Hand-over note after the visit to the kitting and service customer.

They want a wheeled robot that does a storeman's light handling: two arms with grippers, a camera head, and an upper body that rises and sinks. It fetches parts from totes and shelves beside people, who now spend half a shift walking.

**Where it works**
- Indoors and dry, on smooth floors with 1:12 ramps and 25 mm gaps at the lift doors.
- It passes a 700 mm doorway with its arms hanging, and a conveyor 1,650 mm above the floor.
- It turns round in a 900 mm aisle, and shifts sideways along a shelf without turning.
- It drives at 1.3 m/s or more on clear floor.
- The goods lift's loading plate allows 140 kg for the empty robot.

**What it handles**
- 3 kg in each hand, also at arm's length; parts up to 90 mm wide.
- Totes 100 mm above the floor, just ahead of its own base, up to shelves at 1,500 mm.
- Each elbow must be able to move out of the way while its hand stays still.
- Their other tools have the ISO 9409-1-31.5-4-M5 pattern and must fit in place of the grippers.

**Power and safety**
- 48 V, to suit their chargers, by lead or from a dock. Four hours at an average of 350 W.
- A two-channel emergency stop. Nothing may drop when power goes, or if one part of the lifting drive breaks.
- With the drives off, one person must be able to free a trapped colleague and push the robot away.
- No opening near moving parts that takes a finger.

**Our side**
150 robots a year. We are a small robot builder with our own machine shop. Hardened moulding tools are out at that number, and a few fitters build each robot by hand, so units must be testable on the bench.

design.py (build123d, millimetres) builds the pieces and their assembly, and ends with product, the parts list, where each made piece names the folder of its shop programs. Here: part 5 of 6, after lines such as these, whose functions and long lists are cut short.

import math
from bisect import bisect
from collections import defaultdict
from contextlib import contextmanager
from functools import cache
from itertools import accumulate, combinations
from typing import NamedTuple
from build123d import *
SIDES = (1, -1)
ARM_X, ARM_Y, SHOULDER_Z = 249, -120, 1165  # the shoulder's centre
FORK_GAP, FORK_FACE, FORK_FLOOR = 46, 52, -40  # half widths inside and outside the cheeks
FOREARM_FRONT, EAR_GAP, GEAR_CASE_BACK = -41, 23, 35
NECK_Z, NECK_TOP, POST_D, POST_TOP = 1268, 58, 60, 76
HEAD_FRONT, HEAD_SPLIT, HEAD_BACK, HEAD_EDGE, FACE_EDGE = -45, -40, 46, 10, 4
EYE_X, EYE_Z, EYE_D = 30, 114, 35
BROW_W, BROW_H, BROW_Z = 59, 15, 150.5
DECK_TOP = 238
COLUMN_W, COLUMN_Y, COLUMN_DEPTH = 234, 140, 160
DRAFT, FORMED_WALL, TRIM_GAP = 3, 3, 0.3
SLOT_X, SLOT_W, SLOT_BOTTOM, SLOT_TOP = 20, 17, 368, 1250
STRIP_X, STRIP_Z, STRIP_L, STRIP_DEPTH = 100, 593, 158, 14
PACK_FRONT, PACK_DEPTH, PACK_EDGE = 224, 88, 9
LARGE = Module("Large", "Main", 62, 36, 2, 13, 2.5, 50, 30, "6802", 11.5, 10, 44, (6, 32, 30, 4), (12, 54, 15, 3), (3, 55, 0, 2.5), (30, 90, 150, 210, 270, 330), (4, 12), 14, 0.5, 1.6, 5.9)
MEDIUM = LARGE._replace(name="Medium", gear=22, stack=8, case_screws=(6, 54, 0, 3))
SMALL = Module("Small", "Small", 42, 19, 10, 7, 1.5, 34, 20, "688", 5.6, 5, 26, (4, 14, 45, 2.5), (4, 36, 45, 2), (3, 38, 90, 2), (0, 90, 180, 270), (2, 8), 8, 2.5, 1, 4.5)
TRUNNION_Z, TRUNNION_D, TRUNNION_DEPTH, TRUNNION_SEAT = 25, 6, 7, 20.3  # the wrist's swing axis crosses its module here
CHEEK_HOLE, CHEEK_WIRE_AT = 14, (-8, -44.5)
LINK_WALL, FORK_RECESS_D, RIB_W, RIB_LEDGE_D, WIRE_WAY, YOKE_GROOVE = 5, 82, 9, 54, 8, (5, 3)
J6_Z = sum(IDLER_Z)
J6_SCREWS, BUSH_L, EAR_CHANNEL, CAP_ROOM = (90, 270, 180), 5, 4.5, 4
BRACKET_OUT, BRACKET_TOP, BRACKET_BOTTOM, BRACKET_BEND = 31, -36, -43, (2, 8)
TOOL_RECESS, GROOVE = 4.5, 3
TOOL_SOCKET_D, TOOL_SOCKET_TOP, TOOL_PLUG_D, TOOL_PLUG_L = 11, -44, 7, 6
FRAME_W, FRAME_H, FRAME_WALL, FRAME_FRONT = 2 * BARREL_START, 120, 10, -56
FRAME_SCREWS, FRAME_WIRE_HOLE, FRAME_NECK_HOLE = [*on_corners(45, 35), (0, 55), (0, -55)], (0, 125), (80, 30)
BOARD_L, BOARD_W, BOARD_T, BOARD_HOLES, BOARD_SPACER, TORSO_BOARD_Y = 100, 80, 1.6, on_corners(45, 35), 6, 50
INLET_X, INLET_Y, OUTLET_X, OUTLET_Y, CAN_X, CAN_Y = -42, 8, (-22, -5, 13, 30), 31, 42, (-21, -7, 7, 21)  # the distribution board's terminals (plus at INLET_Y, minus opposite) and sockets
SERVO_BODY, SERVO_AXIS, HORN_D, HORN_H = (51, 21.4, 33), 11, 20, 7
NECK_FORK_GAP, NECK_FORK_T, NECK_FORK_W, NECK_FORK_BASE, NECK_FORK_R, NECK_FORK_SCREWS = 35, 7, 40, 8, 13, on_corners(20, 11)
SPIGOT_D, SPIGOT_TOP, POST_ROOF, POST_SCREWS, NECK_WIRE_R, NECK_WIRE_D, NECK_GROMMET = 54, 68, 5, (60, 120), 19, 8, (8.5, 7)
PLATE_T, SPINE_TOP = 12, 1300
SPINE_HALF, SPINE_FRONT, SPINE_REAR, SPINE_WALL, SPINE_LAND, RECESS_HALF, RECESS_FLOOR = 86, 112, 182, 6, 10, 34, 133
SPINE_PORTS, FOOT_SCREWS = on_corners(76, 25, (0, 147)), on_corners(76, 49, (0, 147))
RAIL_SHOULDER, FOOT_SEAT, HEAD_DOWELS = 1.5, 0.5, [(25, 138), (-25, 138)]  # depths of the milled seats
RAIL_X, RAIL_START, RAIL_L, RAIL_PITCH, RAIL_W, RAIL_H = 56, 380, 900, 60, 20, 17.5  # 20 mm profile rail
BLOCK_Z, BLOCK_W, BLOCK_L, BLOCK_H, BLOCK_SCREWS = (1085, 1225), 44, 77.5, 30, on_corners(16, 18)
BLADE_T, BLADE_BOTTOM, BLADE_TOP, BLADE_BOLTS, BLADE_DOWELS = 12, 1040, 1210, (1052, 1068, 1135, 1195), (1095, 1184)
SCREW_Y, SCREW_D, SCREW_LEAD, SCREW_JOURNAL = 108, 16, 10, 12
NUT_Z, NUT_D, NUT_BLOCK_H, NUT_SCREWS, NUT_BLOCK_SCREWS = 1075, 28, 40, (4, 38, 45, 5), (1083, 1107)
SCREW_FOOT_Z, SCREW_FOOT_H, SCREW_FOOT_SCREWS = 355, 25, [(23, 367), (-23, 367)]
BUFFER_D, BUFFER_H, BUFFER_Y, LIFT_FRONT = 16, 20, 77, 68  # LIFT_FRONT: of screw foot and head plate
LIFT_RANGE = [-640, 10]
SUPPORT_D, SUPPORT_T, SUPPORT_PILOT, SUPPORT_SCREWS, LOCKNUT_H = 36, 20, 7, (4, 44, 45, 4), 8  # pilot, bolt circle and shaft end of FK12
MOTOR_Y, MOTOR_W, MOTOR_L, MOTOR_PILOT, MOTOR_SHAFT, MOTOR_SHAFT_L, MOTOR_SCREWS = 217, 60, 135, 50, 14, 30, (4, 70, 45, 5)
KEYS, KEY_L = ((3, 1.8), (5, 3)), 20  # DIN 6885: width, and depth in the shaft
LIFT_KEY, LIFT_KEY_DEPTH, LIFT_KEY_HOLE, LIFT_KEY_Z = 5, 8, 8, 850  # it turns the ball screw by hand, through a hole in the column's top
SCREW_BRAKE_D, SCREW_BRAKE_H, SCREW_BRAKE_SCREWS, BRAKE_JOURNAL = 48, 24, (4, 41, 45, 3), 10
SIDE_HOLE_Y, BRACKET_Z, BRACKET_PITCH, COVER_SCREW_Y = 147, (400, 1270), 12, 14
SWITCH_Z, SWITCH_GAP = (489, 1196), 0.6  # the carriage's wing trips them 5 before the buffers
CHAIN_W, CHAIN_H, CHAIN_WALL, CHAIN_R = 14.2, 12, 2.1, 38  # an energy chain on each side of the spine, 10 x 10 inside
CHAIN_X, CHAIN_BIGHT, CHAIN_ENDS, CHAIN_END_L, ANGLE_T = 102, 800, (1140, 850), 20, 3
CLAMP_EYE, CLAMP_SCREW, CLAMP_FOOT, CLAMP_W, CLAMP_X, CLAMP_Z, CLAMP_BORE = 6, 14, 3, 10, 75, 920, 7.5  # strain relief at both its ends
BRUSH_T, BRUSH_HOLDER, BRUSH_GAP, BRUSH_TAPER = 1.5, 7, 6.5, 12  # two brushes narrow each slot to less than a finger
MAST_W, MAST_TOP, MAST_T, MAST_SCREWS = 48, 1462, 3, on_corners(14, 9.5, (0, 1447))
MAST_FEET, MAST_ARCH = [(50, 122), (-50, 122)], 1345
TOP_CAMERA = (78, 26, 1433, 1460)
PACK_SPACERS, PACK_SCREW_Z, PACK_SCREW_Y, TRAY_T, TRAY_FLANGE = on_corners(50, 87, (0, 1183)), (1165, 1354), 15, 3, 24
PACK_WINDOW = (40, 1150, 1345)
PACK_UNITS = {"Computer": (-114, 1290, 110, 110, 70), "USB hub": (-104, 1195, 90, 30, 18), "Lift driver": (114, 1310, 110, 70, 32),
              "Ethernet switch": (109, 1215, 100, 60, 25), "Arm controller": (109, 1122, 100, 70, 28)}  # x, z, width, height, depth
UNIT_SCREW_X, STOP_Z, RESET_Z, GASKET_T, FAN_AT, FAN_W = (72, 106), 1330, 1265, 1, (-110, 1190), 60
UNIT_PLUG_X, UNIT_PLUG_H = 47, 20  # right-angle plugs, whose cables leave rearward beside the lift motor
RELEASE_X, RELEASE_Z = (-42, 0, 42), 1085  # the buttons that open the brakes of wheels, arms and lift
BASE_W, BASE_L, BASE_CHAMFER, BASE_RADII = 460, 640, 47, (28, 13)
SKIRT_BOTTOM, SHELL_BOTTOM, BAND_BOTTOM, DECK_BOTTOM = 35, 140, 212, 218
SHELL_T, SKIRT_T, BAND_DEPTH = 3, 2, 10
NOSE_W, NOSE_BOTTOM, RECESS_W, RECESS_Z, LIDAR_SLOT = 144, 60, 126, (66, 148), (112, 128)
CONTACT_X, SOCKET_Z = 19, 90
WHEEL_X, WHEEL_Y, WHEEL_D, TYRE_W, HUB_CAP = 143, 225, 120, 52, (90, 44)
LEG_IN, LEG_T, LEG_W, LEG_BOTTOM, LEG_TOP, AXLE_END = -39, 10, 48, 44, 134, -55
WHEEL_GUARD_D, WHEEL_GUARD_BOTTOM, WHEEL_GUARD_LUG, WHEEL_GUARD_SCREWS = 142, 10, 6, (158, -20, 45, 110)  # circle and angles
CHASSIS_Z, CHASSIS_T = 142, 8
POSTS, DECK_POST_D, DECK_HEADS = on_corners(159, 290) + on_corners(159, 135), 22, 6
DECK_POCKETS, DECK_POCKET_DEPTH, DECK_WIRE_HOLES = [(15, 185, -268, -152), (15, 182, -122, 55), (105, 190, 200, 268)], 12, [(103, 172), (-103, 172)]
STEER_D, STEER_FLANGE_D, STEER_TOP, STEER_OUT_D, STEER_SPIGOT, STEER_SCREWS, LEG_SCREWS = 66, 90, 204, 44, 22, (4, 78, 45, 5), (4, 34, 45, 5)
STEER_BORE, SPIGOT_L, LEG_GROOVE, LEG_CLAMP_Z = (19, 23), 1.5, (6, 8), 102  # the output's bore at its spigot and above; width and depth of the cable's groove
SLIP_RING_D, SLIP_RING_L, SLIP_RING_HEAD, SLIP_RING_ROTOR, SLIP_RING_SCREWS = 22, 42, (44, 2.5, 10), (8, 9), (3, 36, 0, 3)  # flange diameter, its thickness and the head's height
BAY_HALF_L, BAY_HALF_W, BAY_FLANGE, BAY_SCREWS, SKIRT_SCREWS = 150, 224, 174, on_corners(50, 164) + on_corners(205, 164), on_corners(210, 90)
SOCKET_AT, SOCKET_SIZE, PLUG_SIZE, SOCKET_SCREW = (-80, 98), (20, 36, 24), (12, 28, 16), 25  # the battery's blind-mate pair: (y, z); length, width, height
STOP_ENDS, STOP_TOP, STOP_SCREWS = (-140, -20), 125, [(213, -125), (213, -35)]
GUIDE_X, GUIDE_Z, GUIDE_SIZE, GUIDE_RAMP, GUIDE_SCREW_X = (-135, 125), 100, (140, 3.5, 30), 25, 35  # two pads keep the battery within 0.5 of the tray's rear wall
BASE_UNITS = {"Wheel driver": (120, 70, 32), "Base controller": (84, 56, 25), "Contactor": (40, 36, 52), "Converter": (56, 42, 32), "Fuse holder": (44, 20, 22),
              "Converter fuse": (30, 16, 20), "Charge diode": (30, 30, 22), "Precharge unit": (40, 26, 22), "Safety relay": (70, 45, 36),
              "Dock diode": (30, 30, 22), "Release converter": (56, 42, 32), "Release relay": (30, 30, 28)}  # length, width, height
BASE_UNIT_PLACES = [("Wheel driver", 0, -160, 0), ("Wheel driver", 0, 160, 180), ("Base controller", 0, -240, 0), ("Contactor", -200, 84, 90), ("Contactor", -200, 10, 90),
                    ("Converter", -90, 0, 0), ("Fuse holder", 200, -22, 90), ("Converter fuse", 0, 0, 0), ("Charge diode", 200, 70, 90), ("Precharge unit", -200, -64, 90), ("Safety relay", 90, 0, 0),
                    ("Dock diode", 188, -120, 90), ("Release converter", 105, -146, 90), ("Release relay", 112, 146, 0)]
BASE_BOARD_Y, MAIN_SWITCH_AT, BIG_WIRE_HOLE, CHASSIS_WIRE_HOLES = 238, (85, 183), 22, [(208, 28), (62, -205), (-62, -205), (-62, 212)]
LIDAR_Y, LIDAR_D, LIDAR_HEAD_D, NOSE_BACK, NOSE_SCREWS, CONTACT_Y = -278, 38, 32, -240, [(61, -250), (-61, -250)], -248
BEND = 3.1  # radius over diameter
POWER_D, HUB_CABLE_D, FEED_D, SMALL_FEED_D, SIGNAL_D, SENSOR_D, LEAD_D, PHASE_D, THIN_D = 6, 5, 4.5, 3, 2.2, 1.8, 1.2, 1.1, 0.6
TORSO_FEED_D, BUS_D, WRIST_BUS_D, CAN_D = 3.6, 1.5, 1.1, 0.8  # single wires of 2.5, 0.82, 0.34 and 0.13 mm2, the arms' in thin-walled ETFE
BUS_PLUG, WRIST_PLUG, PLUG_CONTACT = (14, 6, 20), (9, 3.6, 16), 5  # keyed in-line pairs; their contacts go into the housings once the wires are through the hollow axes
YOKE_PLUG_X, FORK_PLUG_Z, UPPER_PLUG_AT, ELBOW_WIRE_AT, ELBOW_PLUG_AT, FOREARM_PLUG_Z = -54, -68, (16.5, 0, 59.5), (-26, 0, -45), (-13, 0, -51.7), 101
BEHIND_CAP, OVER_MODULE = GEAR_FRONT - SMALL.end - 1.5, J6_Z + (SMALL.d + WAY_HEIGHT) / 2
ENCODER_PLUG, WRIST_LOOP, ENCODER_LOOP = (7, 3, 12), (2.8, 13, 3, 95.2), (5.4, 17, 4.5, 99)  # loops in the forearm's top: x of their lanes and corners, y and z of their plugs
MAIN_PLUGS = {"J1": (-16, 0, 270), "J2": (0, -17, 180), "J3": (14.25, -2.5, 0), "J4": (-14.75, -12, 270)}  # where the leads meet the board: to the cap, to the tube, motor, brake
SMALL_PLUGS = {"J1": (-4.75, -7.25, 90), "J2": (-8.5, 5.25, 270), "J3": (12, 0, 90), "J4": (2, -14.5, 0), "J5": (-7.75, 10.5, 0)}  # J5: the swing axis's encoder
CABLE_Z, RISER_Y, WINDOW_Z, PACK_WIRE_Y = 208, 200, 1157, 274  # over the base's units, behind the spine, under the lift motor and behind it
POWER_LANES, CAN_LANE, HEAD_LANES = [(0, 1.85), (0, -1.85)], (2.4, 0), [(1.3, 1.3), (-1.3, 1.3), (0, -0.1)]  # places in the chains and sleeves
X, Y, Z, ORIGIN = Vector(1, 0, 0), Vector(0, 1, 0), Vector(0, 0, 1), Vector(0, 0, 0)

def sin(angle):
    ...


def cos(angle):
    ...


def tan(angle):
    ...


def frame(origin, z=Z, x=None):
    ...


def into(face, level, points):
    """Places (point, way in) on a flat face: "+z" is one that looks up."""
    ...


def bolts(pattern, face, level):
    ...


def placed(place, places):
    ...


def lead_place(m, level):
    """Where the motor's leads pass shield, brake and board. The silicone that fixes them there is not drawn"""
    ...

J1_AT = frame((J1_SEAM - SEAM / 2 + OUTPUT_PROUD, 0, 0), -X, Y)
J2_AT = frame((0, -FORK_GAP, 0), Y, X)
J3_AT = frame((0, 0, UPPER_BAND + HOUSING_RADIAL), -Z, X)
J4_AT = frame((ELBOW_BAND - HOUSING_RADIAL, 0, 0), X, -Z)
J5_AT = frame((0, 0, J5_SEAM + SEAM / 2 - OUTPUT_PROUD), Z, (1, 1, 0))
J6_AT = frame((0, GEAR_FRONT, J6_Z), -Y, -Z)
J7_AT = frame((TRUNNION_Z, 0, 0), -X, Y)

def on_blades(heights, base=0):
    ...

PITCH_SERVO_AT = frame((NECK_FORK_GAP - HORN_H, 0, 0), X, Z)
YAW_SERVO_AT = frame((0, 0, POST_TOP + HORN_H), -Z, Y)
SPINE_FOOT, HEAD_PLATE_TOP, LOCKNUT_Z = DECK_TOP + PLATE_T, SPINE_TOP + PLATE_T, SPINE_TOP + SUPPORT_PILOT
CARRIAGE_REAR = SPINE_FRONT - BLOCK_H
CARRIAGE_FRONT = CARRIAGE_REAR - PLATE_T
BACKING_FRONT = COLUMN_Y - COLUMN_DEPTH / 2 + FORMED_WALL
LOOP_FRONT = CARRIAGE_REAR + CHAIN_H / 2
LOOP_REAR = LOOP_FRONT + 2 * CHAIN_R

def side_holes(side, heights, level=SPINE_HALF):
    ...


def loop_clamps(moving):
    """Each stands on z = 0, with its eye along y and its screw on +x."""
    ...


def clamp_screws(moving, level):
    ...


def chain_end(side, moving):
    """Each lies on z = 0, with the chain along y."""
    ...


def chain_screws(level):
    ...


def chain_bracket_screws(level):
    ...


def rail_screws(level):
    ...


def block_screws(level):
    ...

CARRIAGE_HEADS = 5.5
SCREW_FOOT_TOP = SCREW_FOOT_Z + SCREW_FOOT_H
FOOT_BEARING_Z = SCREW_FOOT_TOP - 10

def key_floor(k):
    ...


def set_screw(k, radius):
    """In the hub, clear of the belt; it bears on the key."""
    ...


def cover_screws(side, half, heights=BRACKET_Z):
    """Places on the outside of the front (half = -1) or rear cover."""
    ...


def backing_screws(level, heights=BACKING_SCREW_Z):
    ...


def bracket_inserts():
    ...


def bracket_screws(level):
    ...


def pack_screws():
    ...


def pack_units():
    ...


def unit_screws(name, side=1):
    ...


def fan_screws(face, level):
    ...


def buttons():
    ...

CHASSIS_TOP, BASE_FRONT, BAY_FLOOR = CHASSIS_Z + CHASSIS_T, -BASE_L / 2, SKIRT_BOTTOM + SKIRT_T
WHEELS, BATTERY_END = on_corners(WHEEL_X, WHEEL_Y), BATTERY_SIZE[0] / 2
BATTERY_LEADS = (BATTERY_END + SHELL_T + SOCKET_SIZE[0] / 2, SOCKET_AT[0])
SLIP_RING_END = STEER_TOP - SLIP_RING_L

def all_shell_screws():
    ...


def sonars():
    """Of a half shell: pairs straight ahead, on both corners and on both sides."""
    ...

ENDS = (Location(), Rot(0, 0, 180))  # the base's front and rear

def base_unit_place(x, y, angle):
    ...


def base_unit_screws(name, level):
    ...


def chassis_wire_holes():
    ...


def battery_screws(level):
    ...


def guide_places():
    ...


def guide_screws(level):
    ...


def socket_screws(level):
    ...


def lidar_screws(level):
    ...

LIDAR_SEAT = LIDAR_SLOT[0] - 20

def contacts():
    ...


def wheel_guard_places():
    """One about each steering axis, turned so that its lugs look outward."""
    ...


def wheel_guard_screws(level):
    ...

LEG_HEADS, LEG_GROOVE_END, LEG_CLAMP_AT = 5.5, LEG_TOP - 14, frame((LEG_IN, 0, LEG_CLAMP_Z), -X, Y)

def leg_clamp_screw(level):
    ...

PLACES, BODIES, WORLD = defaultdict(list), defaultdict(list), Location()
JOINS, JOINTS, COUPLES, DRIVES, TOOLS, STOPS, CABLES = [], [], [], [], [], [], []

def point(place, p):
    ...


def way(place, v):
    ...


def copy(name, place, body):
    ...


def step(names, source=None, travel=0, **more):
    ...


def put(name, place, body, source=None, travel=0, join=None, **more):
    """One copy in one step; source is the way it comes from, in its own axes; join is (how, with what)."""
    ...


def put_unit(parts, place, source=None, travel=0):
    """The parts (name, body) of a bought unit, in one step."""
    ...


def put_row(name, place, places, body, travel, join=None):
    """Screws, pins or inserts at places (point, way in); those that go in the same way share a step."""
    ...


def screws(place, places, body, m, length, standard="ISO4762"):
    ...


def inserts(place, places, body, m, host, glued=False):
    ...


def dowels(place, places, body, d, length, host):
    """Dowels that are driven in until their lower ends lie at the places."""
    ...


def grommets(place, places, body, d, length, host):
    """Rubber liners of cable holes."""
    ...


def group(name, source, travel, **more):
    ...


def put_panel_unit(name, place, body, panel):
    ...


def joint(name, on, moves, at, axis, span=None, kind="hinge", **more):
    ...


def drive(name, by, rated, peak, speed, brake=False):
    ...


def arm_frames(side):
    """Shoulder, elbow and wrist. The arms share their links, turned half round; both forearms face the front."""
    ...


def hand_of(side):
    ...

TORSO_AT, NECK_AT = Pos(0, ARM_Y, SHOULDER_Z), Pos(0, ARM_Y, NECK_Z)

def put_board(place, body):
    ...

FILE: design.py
COVER_AT, PACK_AT, SCREW_AT, MOTOR_AT = Pos(0, COLUMN_Y, 0), Pos(0, PACK_FRONT, 0), Pos(0, SCREW_Y, 0), Pos(0, MOTOR_Y, 0)


def put_loop_clamps(moving, body):
    for place in loop_clamps(moving):
        put("Cable clamp", place, body, Z, 10)
    screws(WORLD, clamp_screws(moving, CLAMP_FOOT), body, 4, 8)


def put_pulley(k, name, place, body):
    put(f"{name} key", place, body, X, 8)
    pulley = put(f"{name} pulley", place, body, Z, 35)
    put_row("Set screw M4x6", place, set_screw(k, key_floor(k) + KEYS[k][0] + 6), body, 12)
    return pulley


def build_lift():
    with group("column", Z, 20):
        spine = put("Spine", WORLD, "base")
        for side in SIDES:
            put("Rail", Pos(side * RAIL_X, SPINE_FRONT, RAIL_START), "base", -Y, 10)
        screws(WORLD, rail_screws(SPINE_FRONT - RAIL_H + 8.5), "base", 5, 16)
        for z in BLOCK_Z:
            step([copy("Rail block", Pos(side * RAIL_X, SPINE_FRONT, z), "torso") for side in SIDES], Z, 260)
        put("Screw foot", WORLD, "base", -Y, 30)
        screws(WORLD, into("-y", RECESS_FLOOR - 41, SCREW_FOOT_SCREWS), "base", 6, 50)
        lower = put("Buffer", Pos(0, BUFFER_Y, SCREW_FOOT_TOP), "base", Z, 15)
        with group("ball screw", Z, 50):
            screw, nut = put_unit([("Ball screw", "lift screw"), ("Ball nut", "torso")], SCREW_AT)
            put("Nut block", WORLD, "torso", Z, 280)
            screws(SCREW_AT, bolts(NUT_SCREWS, "-z", NUT_Z - 10), "torso", 5, 20)
            JOINS.append([put_unit([("Bearing 6001 inner", "lift screw"), ("Bearing 6001 outer", "base")], SCREW_AT * Pos(0, 0, FOOT_BEARING_Z), -Z, 45)[0], screw, "press"])
        JOINS.append([put_unit([("Screw brake", "base"), ("Screw brake disc", "lift screw")], SCREW_AT, -Z, 25)[1], screw, "glue"])
        screws(SCREW_AT, bolts(SCREW_BRAKE_SCREWS, "-z", SCREW_FOOT_Z - SCREW_BRAKE_H), "base", 3, 30)
        put("Foot plate", WORLD, "base", -Z, 10)
        screws(WORLD, into("-z", DECK_TOP, SPINE_PORTS), "base", 8, 35, "ISO10642")
        with group("carriage", -Y, 30):
            carriage = put("Carriage", WORLD, "torso")
            put_loop_clamps(True, "torso")
        screws(WORLD, block_screws(CARRIAGE_FRONT + CARRIAGE_HEADS), "torso", 5, 12)
        screws(WORLD, into("-y", CARRIAGE_FRONT + CARRIAGE_HEADS, on_blades(NUT_BLOCK_SCREWS)), "torso", 5, 16)
        dowels(WORLD, into("-y", CARRIAGE_REAR, on_blades(BLADE_DOWELS)), "torso", 5, 40, carriage)
        for place in (WORLD, Pos(-2 * SLOT_X, 0, 0)):
            blade = put("Blade", place, "torso", -Y, 35)
            put("Cable sleeve", place * Pos(SLOT_X, 0, SHOULDER_Z), "torso", -Y, 30, ("glue", blade))
        dowels(WORLD, into("+z", SPINE_TOP - 10, HEAD_DOWELS), "base", 5, 20, spine)
        with group("lift head", Z, 160):
            put("Head plate", WORLD, "base")
            put_unit([("Screw support", "base"), ("Support sleeve", "lift screw")], SCREW_AT, -Z, 20)
            screws(SCREW_AT, bolts(SUPPORT_SCREWS, "-z", SPINE_TOP - SUPPORT_T), "base", 4, 30)
            upper = put("Buffer", frame((0, BUFFER_Y, SPINE_TOP), -Z), "base", Z, 15)
            with group("lift drive", -Z, 45):
                motor = put_unit([("Lift motor", "base"), ("Lift motor shaft", "lift motor")], MOTOR_AT)
                driver = put_pulley(1, "Motor", MOTOR_AT, "lift motor")
            screws(MOTOR_AT, bolts(MOTOR_SCREWS, "+z", HEAD_PLATE_TOP), "base", 5, 20)
        screws(WORLD, into("+z", HEAD_PLATE_TOP, SPINE_PORTS), "base", 8, 35)
        put("Locknut", SCREW_AT * Pos(0, 0, LOCKNUT_Z), "lift screw", Z, 35)
        pulleys = [put_pulley(0, "Screw", SCREW_AT, "lift screw"), driver]
        belt = put("Belt", WORLD, "base", in_place="wound")  # an endless belt, laid on with the motor's pulley and tensioned by the motor's slots
        step([copy("Limit switch", Pos(0, 0, z), "base") for z in SWITCH_Z], -X, 10)
        screws(WORLD, side_holes(-1, SWITCH_Z, SPINE_HALF + 6), "base", 4, 12, "ISO10642")
        put_loop_clamps(False, "base")
        for side in SIDES:
            angle = Pos(0, 0, CHAIN_ENDS[1]) * Rot(0, 90 - 90 * side, 0)
            put("Chain bracket", angle, "base", X, 10)
            screws(angle, chain_bracket_screws(ANGLE_T), "base", 4, 8, "ISO7380")
            for place, body in ((chain_end(side, False), "base"), (chain_end(side, True), "torso")):
                put("Chain end", place, body, Z, 10)
                screws(place, chain_screws(CHAIN_WALL), body, 3, 8, "ISO10642")
        for side in SIDES:
            for z in BRACKET_Z:
                place = Pos(0, COLUMN_Y, z) * Rot(0, 90 - 90 * side, 0)
                with group(f"{hand_of(side)} cover bracket at {z}", X * side, 10):
                    inserts(place, bracket_inserts(), "base", 3, put("Cover bracket", place, "base"))
                screws(place, bracket_screws(SPINE_HALF + 6), "base", 4, 12)
        put("Camera mast", WORLD, "base", Z, 40)
        screws(WORLD, into("+z", HEAD_PLATE_TOP + MAST_T, MAST_FEET), "base", 5, 12)
    screws(WORLD, into("+z", SPINE_FOOT, FOOT_SCREWS), "base", 8, 30)
    joint("lift", "base", "torso", (0, SCREW_Y, NUT_Z), Z, LIFT_RANGE, "slide", after={f"{hand_of(side)} elbow": 90 for side in SIDES})
    joint("lift screw", "base", "lift screw", (0, SCREW_Y, SPINE_TOP), Z)
    joint("lift motor", "base", "lift motor", (0, MOTOR_Y, SPINE_TOP), Z)
    COUPLES.append({"follows": "lift screw", "drive": "lift", "ratio": -360 / SCREW_LEAD, "between": [screw, nut], "unit": True})
    COUPLES.append({"follows": "lift motor", "drive": "lift screw", "between": pulleys[::-1], "belt": belt})
    STOPS.extend({"joint": "lift", "at": end, "between": [carriage, buffer]} for end, buffer in zip(LIFT_RANGE, (lower, upper)))
    drive("lift", motor, 1300, 3000, 150, brake=True)


def close_column():
    bar = put("Backing bar", WORLD, "base", -Y, 40)
    screws(WORLD, backing_screws(BACKING_FRONT), "base", 3, 10, "ISO10642")
    with group("front cover", -Y, 120):
        cover = put("Front column cover", COVER_AT, "base", join=("glue", bar))
        for side in SIDES:
            place = COVER_AT * Pos(0, 0, STRIP_Z) * Rot(0, 90 - 90 * side, 0)
            put("Column LED strip", place, "base", Y, 10, ("glue", put("Light strip", place, "base", X, 30, ("glue", cover))))
        for side in SIDES:
            for angle in (0, 180):
                put("Brush strip", COVER_AT * Pos(side * SLOT_X, FORMED_WALL + (BRUSH_T - COLUMN_DEPTH) / 2, 0) * Rot(0, 0, angle), "base", Y * cos(angle), 10, ("glue", cover))
    rear = put("Rear column cover", COVER_AT * Rot(0, 0, 180), "base", path=[[0, 0, 3], [0, 130, 0]])
    screws(COVER_AT, [at for side in SIDES for half in SIDES for at in cover_screws(side, half)], "base", 3, 8, "ISO10642")
    put("Lift key", frame((0, COLUMN_Y + COLUMN_DEPTH / 2, LIFT_KEY_Z), Y, X), "base", Z, 10, ("glue", rear))
    put("Top camera", WORLD, "base", Y, 10)
    screws(WORLD, into("-y", COLUMN_Y, MAST_SCREWS), "base", 2.5, 8)


def parted_brushes():
    return [[f"Brush strip-{strip + 1}", f"{name}-{strip // 2 + 1}"] for strip in range(4) for name in ("Blade", "Cable sleeve")]


def build_rear_housing():
    put_row("Tray spacer", WORLD, into("+y", SPINE_REAR, PACK_SPACERS), "base", 50)
    with group("rear tray", Y, 45):
        put("Rear tray", PACK_AT, "base")
        for name, side in pack_units():
            z = PACK_UNITS[name][1]
            put(name, PACK_AT * Pos(0, 0, z) * Rot(0, 90 - 90 * side, 0) * Pos(0, 0, -z), "base", Y, 30)
        screws(PACK_AT, into("-y", 0, [at for unit in pack_units() for at in unit_screws(*unit)]), "base", 3, 8, "ISO10642")
    screws(PACK_AT, into("+y", TRAY_T, PACK_SPACERS), "base", 5, 50)
    with group("rear cover", Y, 100):
        put("Rear cover", PACK_AT, "base")
        put("Fan", PACK_AT, "base", -Y, 90)
        screws(PACK_AT, fan_screws("+y", PACK_DEPTH), "base", 3, 10, "ISO10642")
        for name, x, z in buttons():
            button = PACK_AT * frame((x, PACK_DEPTH + GASKET_T, z), Y)
            put("Button gasket", button, "base", Z, 10)
            put_panel_unit(name, button, "base", FORMED_WALL + GASKET_T)
    screws(PACK_AT, pack_screws(), "base", 4, 8, "ISO7380")


ROLLING = []


def wheel_name(x, y):
    return f"{'front' if y < 0 else 'rear'} {hand_of(x)}"


def wheel_frame(x, y):
    return Pos(x, y, 0) * Rot(0, 0, 0 if x > 0 else 180)


def build_wheel(x, y):
    at, steer, wheel = wheel_frame(x, y), f"{wheel_name(x, y)} steering", f"{wheel_name(x, y)} wheel"
    actuator = put_unit([("Steering actuator", "base"), ("Steering output", steer)], at, Z, 30)
    screws(at, bolts(STEER_SCREWS, "+z", CHASSIS_TOP + 6), "base", 5, 12)
    JOINS.append([put_unit([("Slip ring", "base"), ("Slip ring rotor", steer)], at, Z, 60)[1], actuator[1], "glue"])
    screws(at, bolts(SLIP_RING_SCREWS, "+z", STEER_TOP + SLIP_RING_HEAD[1]), "base", 3, 8)
    put("Wheel leg", at, steer, -Z, 10)
    screws(at, bolts(LEG_SCREWS, "-z", LEG_TOP - LEG_T + LEG_HEADS), steer, 5, 16)
    motor = put_unit([("Hub motor stator", steer), ("Hub motor rotor", wheel), ("Tyre", wheel)], at * Pos(0, 0, WHEEL_D / 2), X, 35)
    put("Axle nut", at * frame((LEG_IN, 0, WHEEL_D / 2), -X), steer, Z, 20)
    put("Leg clamp", at * LEG_CLAMP_AT, steer, Z, 10)
    screws(at, leg_clamp_screw(CLAMP_FOOT), steer, 4, 10)
    joint(steer, "base", steer, (x, y, LEG_TOP), Z, [-135, 135])
    joint(wheel, steer, wheel, (x, y, WHEEL_D / 2), X)
    drive(steer, actuator, 12, 30, 180)
    # The base tips at 1.9 m/s2 sideways with a loaded arm out. Its brakes slip at 1.3 m/s2, so that one person can also push it; the drivers keep to that sideways, and to 0.5 m/s
    drive(wheel, motor[:2], 5, 14, 1430, brake=True)
    ROLLING.append([wheel, motor[2]])


def build_base():
    chassis = put("Chassis", WORLD, "base")
    for points, d in chassis_wire_holes():
        grommets(WORLD, into("+z", CHASSIS_TOP, points), "base", d, CHASSIS_T, chassis)
    with group("battery bay", -Z, 10):
        put("Battery tray", WORLD, "base")
        for place in guide_places():
            put("Battery guide", place, "base", Y, 10)
            screws(place, guide_screws(GUIDE_SIZE[1]), "base", 3, 6, "ISO10642")
        put("Battery stop", WORLD, "base", Z, 10)
        screws(WORLD, into("-z", BAY_FLOOR, STOP_SCREWS), "base", 4, 8, "ISO10642")
        put("Battery socket", WORLD, "base", X, 10)
        screws(WORLD, socket_screws(SHELL_T + 3.5), "base", 4, 6)
    screws(WORLD, into("-z", CHASSIS_Z - SHELL_T, BAY_SCREWS), "base", 6, 10)
    for at in WHEELS:
        build_wheel(*at)
    for place in wheel_guard_places():
        guard = put("Wheel guard", place, "base", -Z, 140)
        screws(place, wheel_guard_screws(CHASSIS_Z - WHEEL_GUARD_LUG), "base", 4, 12)
        put("Guard lip", place, "base", -Z, 25, ("glue", guard))
    with group("nose", -Y, 60):
        housing = put("Lidar housing", WORLD, "base")
        inserts(WORLD, into("+z", CHASSIS_Z, NOSE_SCREWS), "base", 4, housing, glued=True)
        inserts(WORLD, lidar_screws(LIDAR_SEAT), "base", 3, housing, glued=True)
        put("Lidar", WORLD, "base", -Z, 75)
        screws(WORLD, lidar_screws(LIDAR_SEAT - 2), "base", 3, 6)
        put_row("Docking contact", WORLD, contacts(), "base", 20, ("glue", housing))
    screws(WORLD, into("+z", CHASSIS_TOP, NOSE_SCREWS), "base", 4, 12)
    put_row("Lidar spacer", ENDS[1], lidar_screws(CHASSIS_Z), "base", 10)
    put("Lidar", ENDS[1], "base", -Z, 45)  # it looks out under the rear shell
    screws(ENDS[1], lidar_screws(LIDAR_SEAT - 2), "base", 3, 60)
    for name, *where in BASE_UNIT_PLACES:
        put(name, base_unit_place(*where), "base", Z, 10)
    screws(WORLD, [at for name, *where in BASE_UNIT_PLACES for at in placed(base_unit_place(*where), base_unit_screws(name, 3))], "base", 4, 10)
    put_board(BASE_BOARD_AT, "base")
    step([copy("Deck post", Pos(*at), "base") for at in POSTS], Z, 75)
    with group("deck", Z, 20):
        deck = put("Deck", WORLD, "base")
        grommets(WORLD, into("+z", DECK_TOP, DECK_WIRE_HOLES), "base", BIG_WIRE_HOLE, DECK_TOP - DECK_BOTTOM, deck)
        for place in (WORLD, Rot(0, 0, 180)):
            put("Base LED strip", place, "base", -Z, 10, ("glue", put("Light band", place, "base", -Z, 10, ("glue", deck))))
    screws(WORLD, into("+z", DECK_TOP - DECK_HEADS, POSTS), "base", 8, 90)


def close_base():
    """Last of all, so that shells, skirts and battery come off the finished robot the same way."""
    with group("front shell", -Y, BASE_L / 2 + 10):
        put_row("Ultrasonic head", WORLD, sonars(), "base", 25, ("press", put("Front shell", WORLD, "base")))
    with group("rear shell", Y, BASE_L / 2 + 10):
        put_row("Ultrasonic head", ENDS[1], sonars(), "base", 25, ("press", put("Rear shell", ENDS[1], "base")))
        put_panel_unit("Main switch", frame((MAIN_SWITCH_AT[0], BASE_L / 2, MAIN_SWITCH_AT[1]), Y), "base", SHELL_T)
    screws(WORLD, all_shell_screws(), "base", 3, 10, "ISO10642")
    put("Battery", WORLD, "base", -X, BASE_W)
    screws(WORLD, battery_screws(BAY_HALF_L), "base", 6, 12)
    with group("socket skirt", X, 45):
        put("Socket skirt", WORLD, "base")
        put_panel_unit("Charging socket", frame((BASE_W / 2, 0, SOCKET_Z), X), "base", SKIRT_T)
    put("Plain skirt", Rot(0, 0, 180), "base", X, 45)
    screws(WORLD, into("-z", SKIRT_BOTTOM, SKIRT_SCREWS), "base", 3, 5, "ISO7380")


BASE_BOARD_AT = Pos(0, BASE_BOARD_Y, CHASSIS_TOP + BOARD_SPACER)


# ---------------------------------------------------------------- cables
def leg(body, place, *corners):
    return [(body, point(place, p)) for p in corners]


def fixed(*corners):
    return leg("base", WORLD, *corners)


def cable(d, corners, finish="black rubber"):
    """A cable through corners (body, point), which are rounded to its bend radius."""
    ways = [(b[1] - a[1]).normalized() for a, b in zip(corners, corners[1:])]
    through = [[*corners[0], ways[0]]]
    for (body, p), before, after in zip(corners[1:], ways, ways[1:]):
        reach = BEND * d * tan(before.get_angle(after) / 2)
        through += [[body, p - before * reach, before], [body, p + after * reach, after]] if reach > 0.1 else [[body, p, after]]
    CABLES.append({"d": d, "finish": finish, "through": [*through, [*corners[-1], ways[-1]]]})


def cores(d, corners, colours=("red", "black"), across=None):
    """Single wires side by side, across the plane of their first bend."""
    (_, a), (_, b), (_, c) = corners[:3]
    across = across or (b - a).cross(c - b).normalized()
    for k, colour in enumerate(colours):
        cable(d, [(body, p + across * (d * (k - (len(colours) - 1) / 2))) for body, p in corners], f"{colour} plastic")


def parted(corners):
    """A wire's runs before and after the in-line plug on its way; each ends in its contact."""
    for k, ((body, a), (_, b)) in enumerate(zip(corners, corners[1:])):
        along = (b - a).normalized()
        for place in PLACES["Bus plug"] + PLACES["Wrist plug"] + PLACES["Encoder plug"]:
            middle = a + along * (place.position - a).dot(along)
            if (middle - place.position).length < WRIST_PLUG[1] / 2 and (middle - a).dot(b - middle) > 0:
                return [[*corners[:k + 1], (body, middle - along * PLUG_CONTACT)], [(body, middle + along * PLUG_CONTACT), *corners[k + 1:]]]
    return [corners]


def bus(d, corners, lies_on=None, can_from=()):
    """48 V, return and the CAN pair as four loose wires, which take a joint's twist as no sheathed cable does; lies_on is the normal of the board on which they start.
    can_from holds the first corners of a CAN pair that has a plug of its own."""
    ways = [(b[1] - a[1]).normalized() for a, b in zip(corners, corners[1:])]
    across = next(normal for w in ([lies_on] if lies_on else ways) if (normal := ways[0].cross(w)).length > 0.1).normalized()
    between = ways[0].cross(across) * (math.sqrt((d + CAN_D) ** 2 - d * d) / 2)
    for size, offset, colour in ((d, across * (d / 2), "red"), (d, across * (-d / 2), "black"), (CAN_D, between, "yellow"), (CAN_D, -between, "green")):
        moved = [(corners[0][0], corners[0][1] + offset)]
        for (body, p), before, after in zip(corners[1:], ways, [*ways[1:], ways[-1]]):
            mitre = (before + after).normalized()
            moved.append((body, p + offset - before * (offset.dot(mitre) / before.dot(mitre))))
            offset -= mitre * (2 * offset.dot(mitre))
        if size == CAN_D:
            moved[:len(can_from)] = [(body, own + p - shared) for (body, own), (_, p), (_, shared) in zip(can_from, moved, corners)]
        for run in parted(moved):
            cable(size, run, f"{colour} plastic")


def plug(m, name, rise):
    """Where a lead meets the drive board, at a height over the board."""
    return (*(MAIN_PLUGS if m.main else SMALL_PLUGS)[name][:2], m.board_z + m.board + rise)


def wire_module(m, place, body):
    """The leads of motor and brake rise through the notch in the brake's rim."""
    (x, y, _), top, brake = lead_place(m, 0)[0][0], m.board_z + m.board, m.floor + m.brake
    if m.main:
        cores(PHASE_D, leg(body, place, (x, y, m.stack_end + m.turns), (x, y, top + 2), plug(m, "J3", 0.9)), ("red", "yellow", "blue"))
        cores(THIN_D, leg(body, place, (x - 2, y - 3, brake - 5), (x, y - 1.05, brake - 5), (x, y - 1.05, top + 2.8), (-10, -14, top + 2.8), plug(m, "J4", 0.3)), across=way(place, (0.9, 0.3, 0.3)))
    else:
        cores(THIN_D, leg(body, place, (x + 0.25, y - 0.25, m.stack_end + m.turns), (x + 0.25, y - 0.25, top + 2), plug(m, "J3", 0.9)), ("red", "yellow", "blue"), way(place, (0.8, 0.6, 0)))
        cores(THIN_D, leg(body, place, (x - 0.35, y + 0.35, brake), (x - 0.35, y + 0.35, top + 2.6), plug(m, "J4", 0.3)))


def through_tube(m, place, body, output):
    """From the board along the joint's axis, where the wires only twist."""
    rise = 3.2 if m.main else 2.2
    return leg(body, place, plug(m, "J2", 1.6 if m.main else 1), (0, 0, m.board_z + m.board + rise), (0, 0, m.rings - 8)) + leg(output, place, (0, 0, 6))


def through_cap(m, place, body, out=10):
    x, y, z = plug(m, "J1", 1.6 if m.main else 1.2)
    back = -0.1 if m.main else -0.05
    return leg(body, place, (back * x, back * y, m.end + out), (back * x, back * y, z), (x, y, z))


def wire_arm(side):
    (shoulder, elbow, wrist), arm = arm_frames(side), hand_of(side)
    yoke, fork, upper, lower, forearm, swing, hand = (f"{arm} {link}" for link in ("yoke", "fork", "upper arm", "elbow link", "forearm", "wrist", "hand"))
    modules = [(LARGE, shoulder * J1_AT, "torso"), (LARGE, shoulder * J2_AT, yoke), (MEDIUM, elbow * J3_AT, upper), (MEDIUM, elbow * J4_AT, upper),
               (SMALL, elbow * J5_AT, lower), (SMALL, wrist * J6_AT, forearm), (SMALL, wrist * Rot(0, 90 - 90 * side, 0) * J7_AT, swing)]
    for module in modules:
        wire_module(*module)
    j1, j2, j3, j4, j5, j6, j7 = modules
    notch = lambda m, place, body, out: leg(body, place, (-out, 0, plug(m, "J1", 2.9)[2]), plug(m, "J1", 1.6))
    under_pad, x, groove = -FORK_FACE - 4.5, side * 6, (LARGE.d + YOKE_GROOVE[1]) / 2
    bus(BUS_D, torso_socket(side * OUTLET_Y, OUTLET_X[-1], x, FRAME_WIRE_HOLE[1]) + leg("torso", TORSO_AT, (x, FRAME_WIRE_HOLE[1], -20), (x, 0, 0)) + through_cap(*j1),
        can_from=torso_socket(side * CAN_Y[2], CAN_X, x, FRAME_WIRE_HOLE[1]))
    bus(BUS_D, through_tube(*j1, yoke) + leg(yoke, shoulder, (-groove, 0, 0)) + notch(*j2, groove))
    bus(BUS_D, through_tube(*j2, fork) + leg(fork, shoulder, (0, under_pad, 0), *((CHEEK_WIRE_AT[0], y, CHEEK_WIRE_AT[1]) for y in (under_pad, -24)), (0, 0, -46)) + through_tube(*j3, fork)[::-1])
    bus(BUS_D, through_cap(*j3)[::-1] + notch(*j4, 48))
    bus(BUS_D, through_tube(*j4, lower) + leg(lower, elbow, (-34, 0, 0), (-30, 0, -25), (-28, 0, -32), ELBOW_WIRE_AT) + through_cap(*j5))
    bus(WRIST_BUS_D, through_tube(*j5, forearm) + leg(forearm, wrist, (0, 0, FOREARM_PLUG_Z), (0, -22, FOREARM_PLUG_Z), (0, -22, OVER_MODULE))
        + leg(forearm, j6[1], (-23.5, 0, SMALL.end - 2.8), (-12, 0, SMALL.end - 2.8), plug(SMALL, "J1", 1.2)))
    # The wires are potted in silicone where they turn in the trunnion, and lie slack from there up the ear, so that 50 mm of them share the swing's twist
    way_in, top, ear = -SMALL.cap_screws[1] / 2, SMALL.end - 2.3, -EAR_GAP - BUSH_L - 3.2
    from_swing, to_wrist = parted(leg(forearm, j6[1], plug(SMALL, "J2", 1.2), (0, 0.5, top - 1)) + leg(forearm, wrist, *forearm_loop(WRIST_LOOP, 0.6))
                                  + leg(forearm, wrist, (0.6, ear, 30), (0.6, -26, 20), (0, ear, 10), (0, ear, 0), (0, ear + 4.5, 0))
                                  + leg(swing, j7[1], (way_in - 4, 0, TRUNNION_Z), (way_in + 0.6, 0, TRUNNION_Z), (way_in, 0, TRUNNION_Z + 8), (way_in, 0, top), (way_in + 6, 0, top), plug(SMALL, "J1", 1.2)))
    bus(WRIST_BUS_D, from_swing)
    bus(WRIST_BUS_D, to_wrist[::-1], way(j7[1], Z))
    for run in parted(leg(forearm, j6[1], plug(SMALL, "J5", 0.6), (0, -1, top)) + leg(forearm, wrist, *forearm_loop(ENCODER_LOOP, -1), (-1.2, -27, 11), (-1.2, -EAR_GAP, 11))):
        cable(LEAD_D, run)
    tool = BRACKET_BOTTOM + TOOL_RECESS - 1.25
    bus(WRIST_BUS_D, through_tube(*j7, hand) + leg(hand, wrist * Rot(0, 0, 90 - 90 * side), (BRACKET_OUT - 1.5, 0, 0), (BRACKET_OUT - 1.5, 0, BRACKET_BOTTOM + 1.8),
                                                   (16, 0, tool), (0, 0, tool), (0, 0, TOOL_SOCKET_TOP)))

def forearm_loop(loop, u):
    """From the swing module's cap up to a plug in the forearm's top, and back down past the cap into the ear; u is its place in the cap's hole and in the ear."""
    lane, corner, y, z = loop
    up = lambda side: [(side * lane, BEHIND_CAP, J6_Z + 13), (side * lane, BEHIND_CAP, OVER_MODULE), (side * lane, -21, OVER_MODULE), (side * (lane + 2), -16, z), (side * corner, -6, z), (side * corner, y, z)]
    first = math.copysign(1, u)
    return [(u, BEHIND_CAP, J6_Z), *up(first), *up(-first)[::-1], (-first * lane, BEHIND_CAP, J6_Z - 8), (u, BEHIND_CAP, 46.7), (u, -27, 39)]


def torso_socket(across, along, x, y, drop=32):
    """From a socket of the torso's board to a place under the frame's hole."""
    z = -FRAME_H / 2 - BOARD_SPACER - BOARD_T
    return leg("torso", TORSO_AT, (across, TORSO_BOARD_Y + along, z), (across, TORSO_BOARD_Y + along, z - drop), (x, y, z - drop))


def chain_bight(x, u=0):
    radius, steps = (CHAIN_R + u) / cos(11.25), [11.25 + 22.5 * k for k in range(8)]
    return [(x, LOOP_FRONT + CHAIN_R + radius * cos(a), CHAIN_BIGHT - radius * sin(a)) for a in steps] + [(x, LOOP_FRONT - u, CHAIN_BIGHT + 10)]


def lay_energy_chain(side):
    """Its links open for the cables."""
    x, (moving, still) = side * CHAIN_X, (z - CHAIN_END_L / 2 for z in CHAIN_ENDS)
    cable(CHAIN_H, fixed((x, LOOP_REAR, still), *chain_bight(x)) + leg("torso", WORLD, (x, LOOP_FRONT, moving)), "black plastic")


def lift_loop(side, lane, into_torso):
    """From its clamp down through the energy chain to the carriage's clamp, and through a blade into the torso; lane is its place (across, up) in the blade's slot."""
    u, v = lane
    x, eye, front, rear = side * (CHAIN_X + v), side * (SPINE_HALF + CLAMP_EYE + v), LOOP_FRONT - u, LOOP_REAR + u
    return (fixed((eye, RISER_Y, CLAMP_Z + 60), (eye, rear, CLAMP_Z + 25), (eye, rear, CLAMP_Z - 15), (x, rear, CHAIN_ENDS[1] + 20), *chain_bight(x, u))
            + leg("torso", WORLD, (x, front, CHAIN_ENDS[0]), (x, front, SHOULDER_Z + v), (side * (SLOT_X + u), front, SHOULDER_Z + v))
            + leg("torso", TORSO_AT, (side * (SLOT_X + u), into_torso, v)))


def pack_socket(name, which=1, side=1):
    """From behind the lift motor to one of a unit's plugs."""
    x, z = side * math.copysign(UNIT_PLUG_X, PACK_UNITS[name][0]), PACK_UNITS[name][1] + 8 * which
    return fixed((x, PACK_WIRE_Y, z), (x, PACK_FRONT + TRAY_T + UNIT_PLUG_H, z))


def window(x):
    return fixed((x, RISER_Y, WINDOW_Z), (x, PACK_WIRE_Y, WINDOW_Z))


def deck_hole(side, u, v):
    x, y = side * DECK_WIRE_HOLES[0][0] + u, DECK_WIRE_HOLES[0][1] + v
    return fixed((x, y, CABLE_Z - 8), (x, y, 290))


def riser(side, u, v, x):
    """From the base through the deck, and up behind the spine into the rear housing."""
    return deck_hole(side, u, v) + fixed((side * 90 + u, RISER_Y + v, 325), (x, RISER_Y, 380)) + window(x)


def terminal(index, which, rise=0, out=0):
    """A terminal of one of BASE_UNIT_PLACES: out runs away from the unit's middle, rise up from its top."""
    name, *where = BASE_UNIT_PLACES[index]
    return leg("base", base_unit_place(*where), (which * (BASE_UNITS[name][0] / 4 + out), 0, BASE_UNITS[name][2] + rise))


def from_top(index, which, z=CABLE_Z, shift=(0, 0)):
    x, y, top = terminal(index, which)[0][1] + Vector(*shift)
    return fixed((x, y, z), (x, y, top))


def base_socket(u, v, z=CABLE_Z):
    return fixed((u, BASE_BOARD_Y + v, CHASSIS_TOP + BOARD_SPACER + BOARD_T), (u, BASE_BOARD_Y + v, z))


def wire_base():
    front_driver, rear_driver, controller, first, second, converter, fuse, converter_fuse, diode, precharge, relay, dock_diode, release, changeover = range(len(BASE_UNIT_PLACES))
    lug = lambda index, which: terminal(index, which, -2.5, 5)
    jumper = lambda a, b, z, *between, at=(0, 0), to=(0, 0): from_top(*a, z, at)[::-1] + fixed(*((*p, z) for p in between)) + from_top(*b, z, to)
    pole = lambda u, v, z: fixed(*((BATTERY_LEADS[0] + 4 * u, BATTERY_LEADS[1] + 4 * v, level) for level in (SOCKET_AT[1] + SOCKET_SIZE[2] / 2, z)))
    switch = lambda u, y: (MAIN_SWITCH_AT[0] + u, y, MAIN_SWITCH_AT[1])
    for corners in (pole(-1, 1, lug(fuse, -1)[0][1].Z) + lug(fuse, -1),
                    from_top(fuse, 1, 200, (2, 0))[::-1] + fixed((222, 30, 200), (200, 160, 200), switch(4.5, 170), switch(4.5, 288)),
                    fixed(switch(-4.5, 288), switch(-4.5, 210), (-70, 160, 205), (-200, 160, 199.5)) + lug(first, 1),
                    lug(first, -1) + lug(second, 1),
                    lug(second, -1) + fixed((-200, -35, 203), (INLET_X - 10, -50, CABLE_Z), (INLET_X - 10, 215, CABLE_Z)) + base_socket(INLET_X, INLET_Y)[::-1],
                    jumper((diode, -1), (fuse, 1), 196, to=(-2, 0))):
        cable(POWER_D, corners, "red rubber")
    cable(POWER_D, pole(1, 1, CABLE_Z) + fixed((INLET_X, -60, CABLE_Z)) + base_socket(INLET_X, -INLET_Y)[::-1])
    for which, lead in ((1, 20), (-1, 0)):
        cable(SIGNAL_D, from_top(precharge, which, 190)[::-1] + fixed((-222, -45, 190), (-222, lead, 199.5), (-205, lead, 199.5)), "red rubber")
    cable(SMALL_FEED_D, fixed((-195, 94, 199.5), (-150, 94, 197)) + from_top(converter_fuse, 1, 197), "red rubber")
    cable(SMALL_FEED_D, jumper((converter_fuse, -1), (converter, 1), 194, to=(2, 0)), "red rubber")
    cable(SMALL_FEED_D, pole(-1, -1, 194) + fixed((0, -40, 194)) + from_top(converter, 1, 194, (-2, 0)))
    x, y = CHASSIS_WIRE_HOLES[0]
    cable(FEED_D, fixed((x, 9.5, SOCKET_Z), (x, y, SOCKET_Z), (x, y, 190)) + from_top(diode, 1, 190, (2.5, 2.5)))
    cable(FEED_D, from_top(diode, -1, 190, (3, 0))[::-1] + fixed((218, 20, 190), (218, -50, 190)) + pole(1, -1, 190)[::-1])
    for side, end, colour in ((1, fixed((135, -180, 193), (180, -160, 191)) + from_top(dock_diode, -1, 190), "red"), (-1, fixed((135, -100, 190), (180, -84, 186)) + pole(1, -1, 186)[::-1], "black")):
        x, y = CHASSIS_WIRE_HOLES[1][0] + 2.5 * side, CHASSIS_WIRE_HOLES[1][1]
        cable(SMALL_FEED_D, fixed((side * CONTACT_X, CONTACT_Y, NOSE_BOTTOM + 10), (side * CONTACT_X, CONTACT_Y, 124), (x, y, 124), (x, y, 190)) + end, f"{colour} rubber")
    cable(SMALL_FEED_D, jumper((dock_diode, 1), (fuse, 1), 188, (184, -45), to=(-3, -3)), "red rubber")
    for end, (x, y) in zip(ENDS, CHASSIS_WIRE_HOLES[2:]):
        aisle = fixed((-85, 110, 201), (-85, -190, 201)) if y > 0 else []
        cable(SIGNAL_D, leg("base", end, (0, LIDAR_Y + 6, LIDAR_SEAT - 2), (0, LIDAR_Y + 6, 78), (0, -225, 78)) + fixed((x, y, 124), (x, y, 201)) + aisle + from_top(controller, -1, 201))
        for k, (at, inward) in enumerate(placed(end, sonars())):
            side, sense, z = math.copysign(1, at.X), math.copysign(1, at.Y), CABLE_Z + 2 * (k % 2)
            past_post = fixed((side * 168, sense * 268, z)) if 1 < k < 6 else []
            round_actuator = fixed((side * 100, 268 if past_post else 165, z + 5))
            aisle = round_actuator + fixed((side * 95, 150, z), (side * 95, -190, z)) if y > 0 else fixed((side * 170, -170, z), (side * 100, -175, z)) if k > 5 else []
            cable(SENSOR_D, fixed(at + inward * 18, at + inward * 26, at + inward * 26 + Z * 40) + past_post + aisle + from_top(controller, side, CABLE_Z, (2 * (k % 2) - 1, -3)))
    for k, (x, y) in enumerate(WHEELS):
        at, side, end, groove = wheel_frame(x, y), math.copysign(1, x), math.copysign(1, y), LEG_TOP - LEG_GROOVE[1] + HUB_CABLE_D / 2
        driver, actuator, eye, head = rear_driver if y > 0 else front_driver, side * (WHEEL_X - STEER_D / 2), LEG_IN - CLAMP_EYE, STEER_TOP + SLIP_RING_HEAD[2] - 4
        cable(HUB_CABLE_D, leg(f"{wheel_name(x, y)} steering", at, (AXLE_END + 1.4, 0, WHEEL_D / 2 + 6), (AXLE_END + 1.4, 0, 76), (eye, 0, LEG_CLAMP_Z - 10), (eye, 0, groove), (0, 0, groove),
                               (0, 0, SLIP_RING_END - SLIP_RING_ROTOR[1])))
        cable(HUB_CABLE_D, leg("base", at, (-SLIP_RING_D / 2, 0, head), (-STEER_D / 2, 0, head)) + from_top(driver, -side * end, head))
        way_there = fixed((side * 80, 128, CABLE_Z - 4), (side * 80, y, CABLE_Z - 4)) if y < 0 else fixed((side * 80, y, CABLE_Z - 4))
        cable(FEED_D, base_socket(OUTLET_X[-1 if x > 0 else 0], end * OUTLET_Y, CABLE_Z - 4) + way_there + fixed((side * 98, y, 190), (actuator, y, 190)))
        cable(SENSOR_D, from_top(driver, -side * end, 197, (4 * side, 0))[::-1] + fixed((side * 92, y, 197), (actuator, y, 197)))
    for index, x in ((front_driver, OUTLET_X[1]), (rear_driver, OUTLET_X[2])):
        cable(FEED_D, base_socket(x, -OUTLET_Y, CABLE_Z - 5) + from_top(index, 1, CABLE_Z - 5, (0, 4)))
    cable(SIGNAL_D, base_socket(CAN_X, CAN_Y[0], CABLE_Z - 6) + fixed((CAN_X, -200, CABLE_Z - 6)) + from_top(controller, 1, CABLE_Z - 6, (0, 3)))
    cable(SIGNAL_D, base_socket(CAN_X, CAN_Y[1], CABLE_Z - 9) + from_top(rear_driver, -1, CABLE_Z - 9, (0, 4)))
    cable(SIGNAL_D, jumper((rear_driver, -1), (front_driver, 1), CABLE_Z - 9, at=(0, -4), to=(0, -4)))
    cable(SIGNAL_D, jumper((converter, -1), (controller, -1), 200, (-60, -190), to=(0, 3)))
    for end in SIDES:
        cores(LEAD_D, from_top(converter, -1, 205, (-3, 3 * end))[::-1] + fixed((-180, 45 * end, BAND_BOTTOM + 2.5), (BAND_DEPTH + 1.5 - BASE_W / 2, 45 * end, BAND_BOTTOM + 2.5)))
    for side in SIDES:
        strip = (side * STRIP_X, COLUMN_Y - COLUMN_DEPTH / 2 + FORMED_WALL + 2.4)
        cores(LEAD_D, from_top(converter, -1, 205, (3, 3 * side))[::-1] + fixed((-100, 100, 205)) + deck_hole(side, 0, -8) + fixed((*strip, 330), (*strip, STRIP_Z + 4 - STRIP_L / 2)), across=X)
    # The safety relay: its supply; coil and feedback of each contactor; the precharge relay; the stop signal to the base controller
    cable(SIGNAL_D, jumper((converter, -1), (relay, -1), 197, (0, 25), at=(0, 3)))
    for index in (first, second):
        x, y = BASE_UNIT_PLACES[index][1:3]
        cable(SIGNAL_D, from_top(relay, -1, 197, (-3, 3))[::-1] + fixed((-140, y + 25, 195), (x + 40, y, 185), (x + 18, y, 185)), "yellow rubber")
    cable(SIGNAL_D, jumper((relay, -1), (precharge, -1), 197, at=(-3, -3), to=(3, 0)), "yellow rubber")
    cable(SIGNAL_D, jumper((relay, 1), (controller, 1), 197, (85, -190), at=(0, -3), to=(3, 3)), "yellow rubber")
    # Up the column: both 48 V feeds, 24 V, Ethernet, the neck servos' 24 V from the safety relay, and its loops through stop and reset buttons
    hole_x, hole_y = FRAME_WIRE_HOLE
    for lane, colour in zip(POWER_LANES, ("red", "black")):
        u = lane[1]
        outlet = base_socket(OUTLET_X[2] + 2 * u, OUTLET_Y, CABLE_Z + 4) + fixed((70, 200 - 2 * u, CABLE_Z - 8))
        if colour == "red":
            cable(TORSO_FEED_D, outlet + from_top(changeover, -1, 192), "red rubber")
            outlet = from_top(changeover, 1, 190)[::-1]
        cable(TORSO_FEED_D, outlet + deck_hole(1, u, 3) + fixed((90 + u, RISER_Y, 325), (60 + u, RISER_Y, 380), (60 + u, RISER_Y, CLAMP_Z + 60))
              + lift_loop(1, lane, hole_y + 14) + leg("torso", TORSO_AT, (hole_x + u, hole_y - 5, -30)) + torso_socket(math.copysign(INLET_Y, u), INLET_X, hole_x + u, hole_y - 5, 40)[::-1], f"{colour} rubber")
    cable(FEED_D, base_socket(OUTLET_X[1], OUTLET_Y, CABLE_Z + 4) + fixed((-70, 200, CABLE_Z - 8)) + riser(-1, 0, 4, 12) + pack_socket("Lift driver", -1))
    cable(SMALL_FEED_D, from_top(converter, -1, 200, (0, -3))[::-1] + fixed((-120, 110, 204)) + riser(-1, -5, -2, -12) + pack_socket("Computer", -1))
    cable(SIGNAL_D, from_top(controller, 1, 203, (3, 0))[::-1] + fixed((90, -180, 203), (90, 120, 203)) + riser(1, -5, -3, 4) + pack_socket("Ethernet switch", -1))
    cable(SMALL_FEED_D, from_top(relay, 1, 200, (-3, 0))[::-1] + fixed((-80, 112, 203)) + riser(-1, 5, -2, -8) + pack_socket("USB hub", 1))
    for k, (level, depth) in enumerate(((STOP_Z, 40 - GASKET_T), (RESET_Z, 28))):
        x, y = -4 * k, PACK_FRONT + 39
        cable(SIGNAL_D, from_top(relay, 1, 203, (3, 3 * k))[::-1] + riser(1, 5, 1 - 4 * k, x)[:-1] + fixed((x, y, WINDOW_Z), (x, y, level), (x, PACK_FRONT + PACK_DEPTH - depth, level)), "yellow rubber")
    # Brake release: its converter hangs on the main fuse and is enabled through the safety relay's break contact and the buttons' second ones; its 24 V go to the buttons, and to the changeover's make contact
    cable(SMALL_FEED_D, jumper((fuse, 1), (release, -1), 199, (165, -45), at=(3, 3), to=(2.5, 0)), "red rubber")
    cable(SMALL_FEED_D, pole(-1, -1, 202) + from_top(release, -1, 202, (-2.5, 0)))
    cable(SIGNAL_D, jumper((relay, 1), (release, -1), 194, (80, -100), at=(3, -3), to=(0, 3.5)), "yellow rubber")
    (x, y), front = BASE_UNIT_PLACES[changeover][1:3], BASE_UNITS["Release relay"][1] / 2
    beside_relay = lambda u: fixed((x + u, y - front - 14, 165), (x + u, y - front, 165))
    cable(SMALL_FEED_D, from_top(release, 1, 194, (2.5, 0))[::-1] + fixed((125, 60, 192)) + beside_relay(7), "red rubber")
    behind_button = lambda k, u=0: fixed((RELEASE_X[k] + u, PACK_FRONT + 39, RELEASE_Z), (RELEASE_X[k] + u, PACK_FRONT + PACK_DEPTH - 28, RELEASE_Z))
    to_button = lambda u, v, lane, k: riser(1, u, v, lane)[:-1] + fixed((lane, PACK_FRONT + 39, WINDOW_Z)) + behind_button(k, 5)
    cable(SMALL_FEED_D, from_top(release, 1, 194, (-2.5, 0))[::-1] + fixed((100, 110, 194)) + to_button(0, -3, 24, 2), "red rubber")
    for k in (0, 1):
        cable(SIGNAL_D, behind_button(k + 1, -5)[::-1] + behind_button(k), "red rubber")
    cable(SIGNAL_D, from_top(rear_driver, -1, 195, (3, 0))[::-1] + to_button(-6, 2, 8, 0), "yellow rubber")
    cable(SIGNAL_D, jumper((rear_driver, -1), (front_driver, 1), 193, at=(-3, 0), to=(-3, 0)), "yellow rubber")
    cable(SIGNAL_D, beside_relay(-7)[::-1] + fixed((x - 22, y - front - 14, 186)) + to_button(0, 7.5, 16, 1), "yellow rubber")
    cable(SIGNAL_D, behind_button(2)[::-1] + fixed((UNIT_PLUG_X - 8, PACK_WIRE_Y, WINDOW_Z)) + pack_socket("Lift driver", -1), "yellow rubber")


def wire_rear_housing():
    for ends in ((("Computer", 1), ("Ethernet switch", 1)), (("Computer", -1), ("USB hub", 1)), (("Ethernet switch", -1), ("Arm controller", 1)),
                 (("Ethernet switch", 1), ("Arm controller", 1, -1)), (("Arm controller", -1), ("Lift driver", 1))):
        cable(SMALL_FEED_D, pack_socket(*ends[0])[::-1] + pack_socket(*ends[1]))
    back = MOTOR_Y + MOTOR_W / 2 + 10
    cable(FEED_D, fixed((0, back, SPINE_TOP - MOTOR_L + 25), (0, PACK_WIRE_Y + 6, SPINE_TOP - MOTOR_L + 25)) + pack_socket("Lift driver"))
    for k, z in enumerate(SWITCH_Z):
        x = -18 - 4 * k
        cable(SIGNAL_D, fixed((-SPINE_HALF - 3, SIDE_HOLE_Y + 7, z), (-SPINE_HALF - 3, RISER_Y, z)) + (fixed((x, RISER_Y, z + 30)) if z < WINDOW_Z else fixed((-45, RISER_Y, WINDOW_Z))) + window(x) + pack_socket("Lift driver", -1))
    level = SCREW_FOOT_Z - SCREW_BRAKE_H / 2
    cable(SMALL_FEED_D, fixed((0, SCREW_Y - SCREW_BRAKE_D / 2, level), (0, 72, level), (97, 72, level), (97, RISER_Y, level), (20, RISER_Y, 400)) + window(20) + pack_socket("Lift driver", -1))
    y = COLUMN_Y + MAST_T + 3.5
    cable(SIGNAL_D, fixed((0, y, TOP_CAMERA[2]), (0, y, 1375), (-20, RISER_Y, PACK_WINDOW[2] - 5), (-20, PACK_WIRE_Y, PACK_WINDOW[2] - 5)) + pack_socket("Computer"))
    cores(LEAD_D, fixed((FAN_AT[0] + FAN_W / 2, PACK_FRONT + PACK_DEPTH - 10, FAN_AT[1]), (-50, PACK_FRONT + PACK_DEPTH - 10, FAN_AT[1])) + pack_socket("Computer", -1))
    to_loop, hole_y = lambda x: window(x)[::-1] + fixed((x, RISER_Y, CLAMP_Z + 60)), FRAME_WIRE_HOLE[1] + 5
    for side in SIDES:
        cable(SIGNAL_D, pack_socket("Arm controller", -1, side)[::-1] + to_loop(side * 33) + lift_loop(side, CAN_LANE, hole_y + 10)
              + leg("torso", TORSO_AT, (side * 3, hole_y, -30)) + torso_socket(side * CAN_Y[-1], CAN_X, side * 3, hole_y, 24)[::-1])

    def to_neck(u, v):
        y, z, outside = FRAME_NECK_HOLE[0] + u, FRAME_NECK_HOLE[1] + v, -FRAME_W / 2 - 12
        return (pack_socket("USB hub", -1)[::-1] + to_loop(u - 27) + lift_loop(-1, (u, v), y) + leg("torso", TORSO_AT, (-25, y, z), (outside, y, z), (outside, u, 80 + v))
                + leg("torso", NECK_AT, (outside, u, v), (-NECK_FORK_GAP - 4, u, v)) + leg("neck", NECK_AT, (8 - NECK_FORK_GAP, u, v)))

    def to_head(u, v, *corners):
        return leg("neck", NECK_AT, (-12, u - 17, 50), (v, u - NECK_WIRE_R, NECK_TOP), (v, u - NECK_WIRE_R, POST_TOP)) + leg("head", NECK_AT, (v, u - NECK_WIRE_R, 132), *corners)

    *camera_lanes, servo_lane = HEAD_LANES  # at the cameras and servos the leads end in board plugs 5 wide, which pass pivot and grommet
    for lane, x, z in zip(camera_lanes, (EYE_X, -20), (EYE_Z, BROW_Z)):
        cable(SIGNAL_D, to_neck(*lane) + leg("neck", NECK_AT, (-16, *lane)) + to_head(*lane, (x, 12, 136), (x, 0, z), (x, HEAD_SPLIT + 14, z)))
    servo_back, servo_top = PITCH_SERVO_AT.position.X - SERVO_BODY[2], YAW_SERVO_AT.position.Z + SERVO_BODY[2]
    cable(SIGNAL_D, to_neck(*servo_lane) + leg("neck", NECK_AT, (servo_back, *servo_lane)))
    cores(LEAD_D, leg("neck", NECK_AT, (servo_back, 0, 30), (-16, 0, 30)) + to_head(0, -1.4, (0, 10, 135), (0, 10, servo_top)), ("red", "black", "yellow"), Vector(0.3, 0.9, 0.3))


def wire_robot():
    wire_base()
    wire_rear_housing()
    for side in SIDES:
        lay_energy_chain(side)
        wire_arm(side)
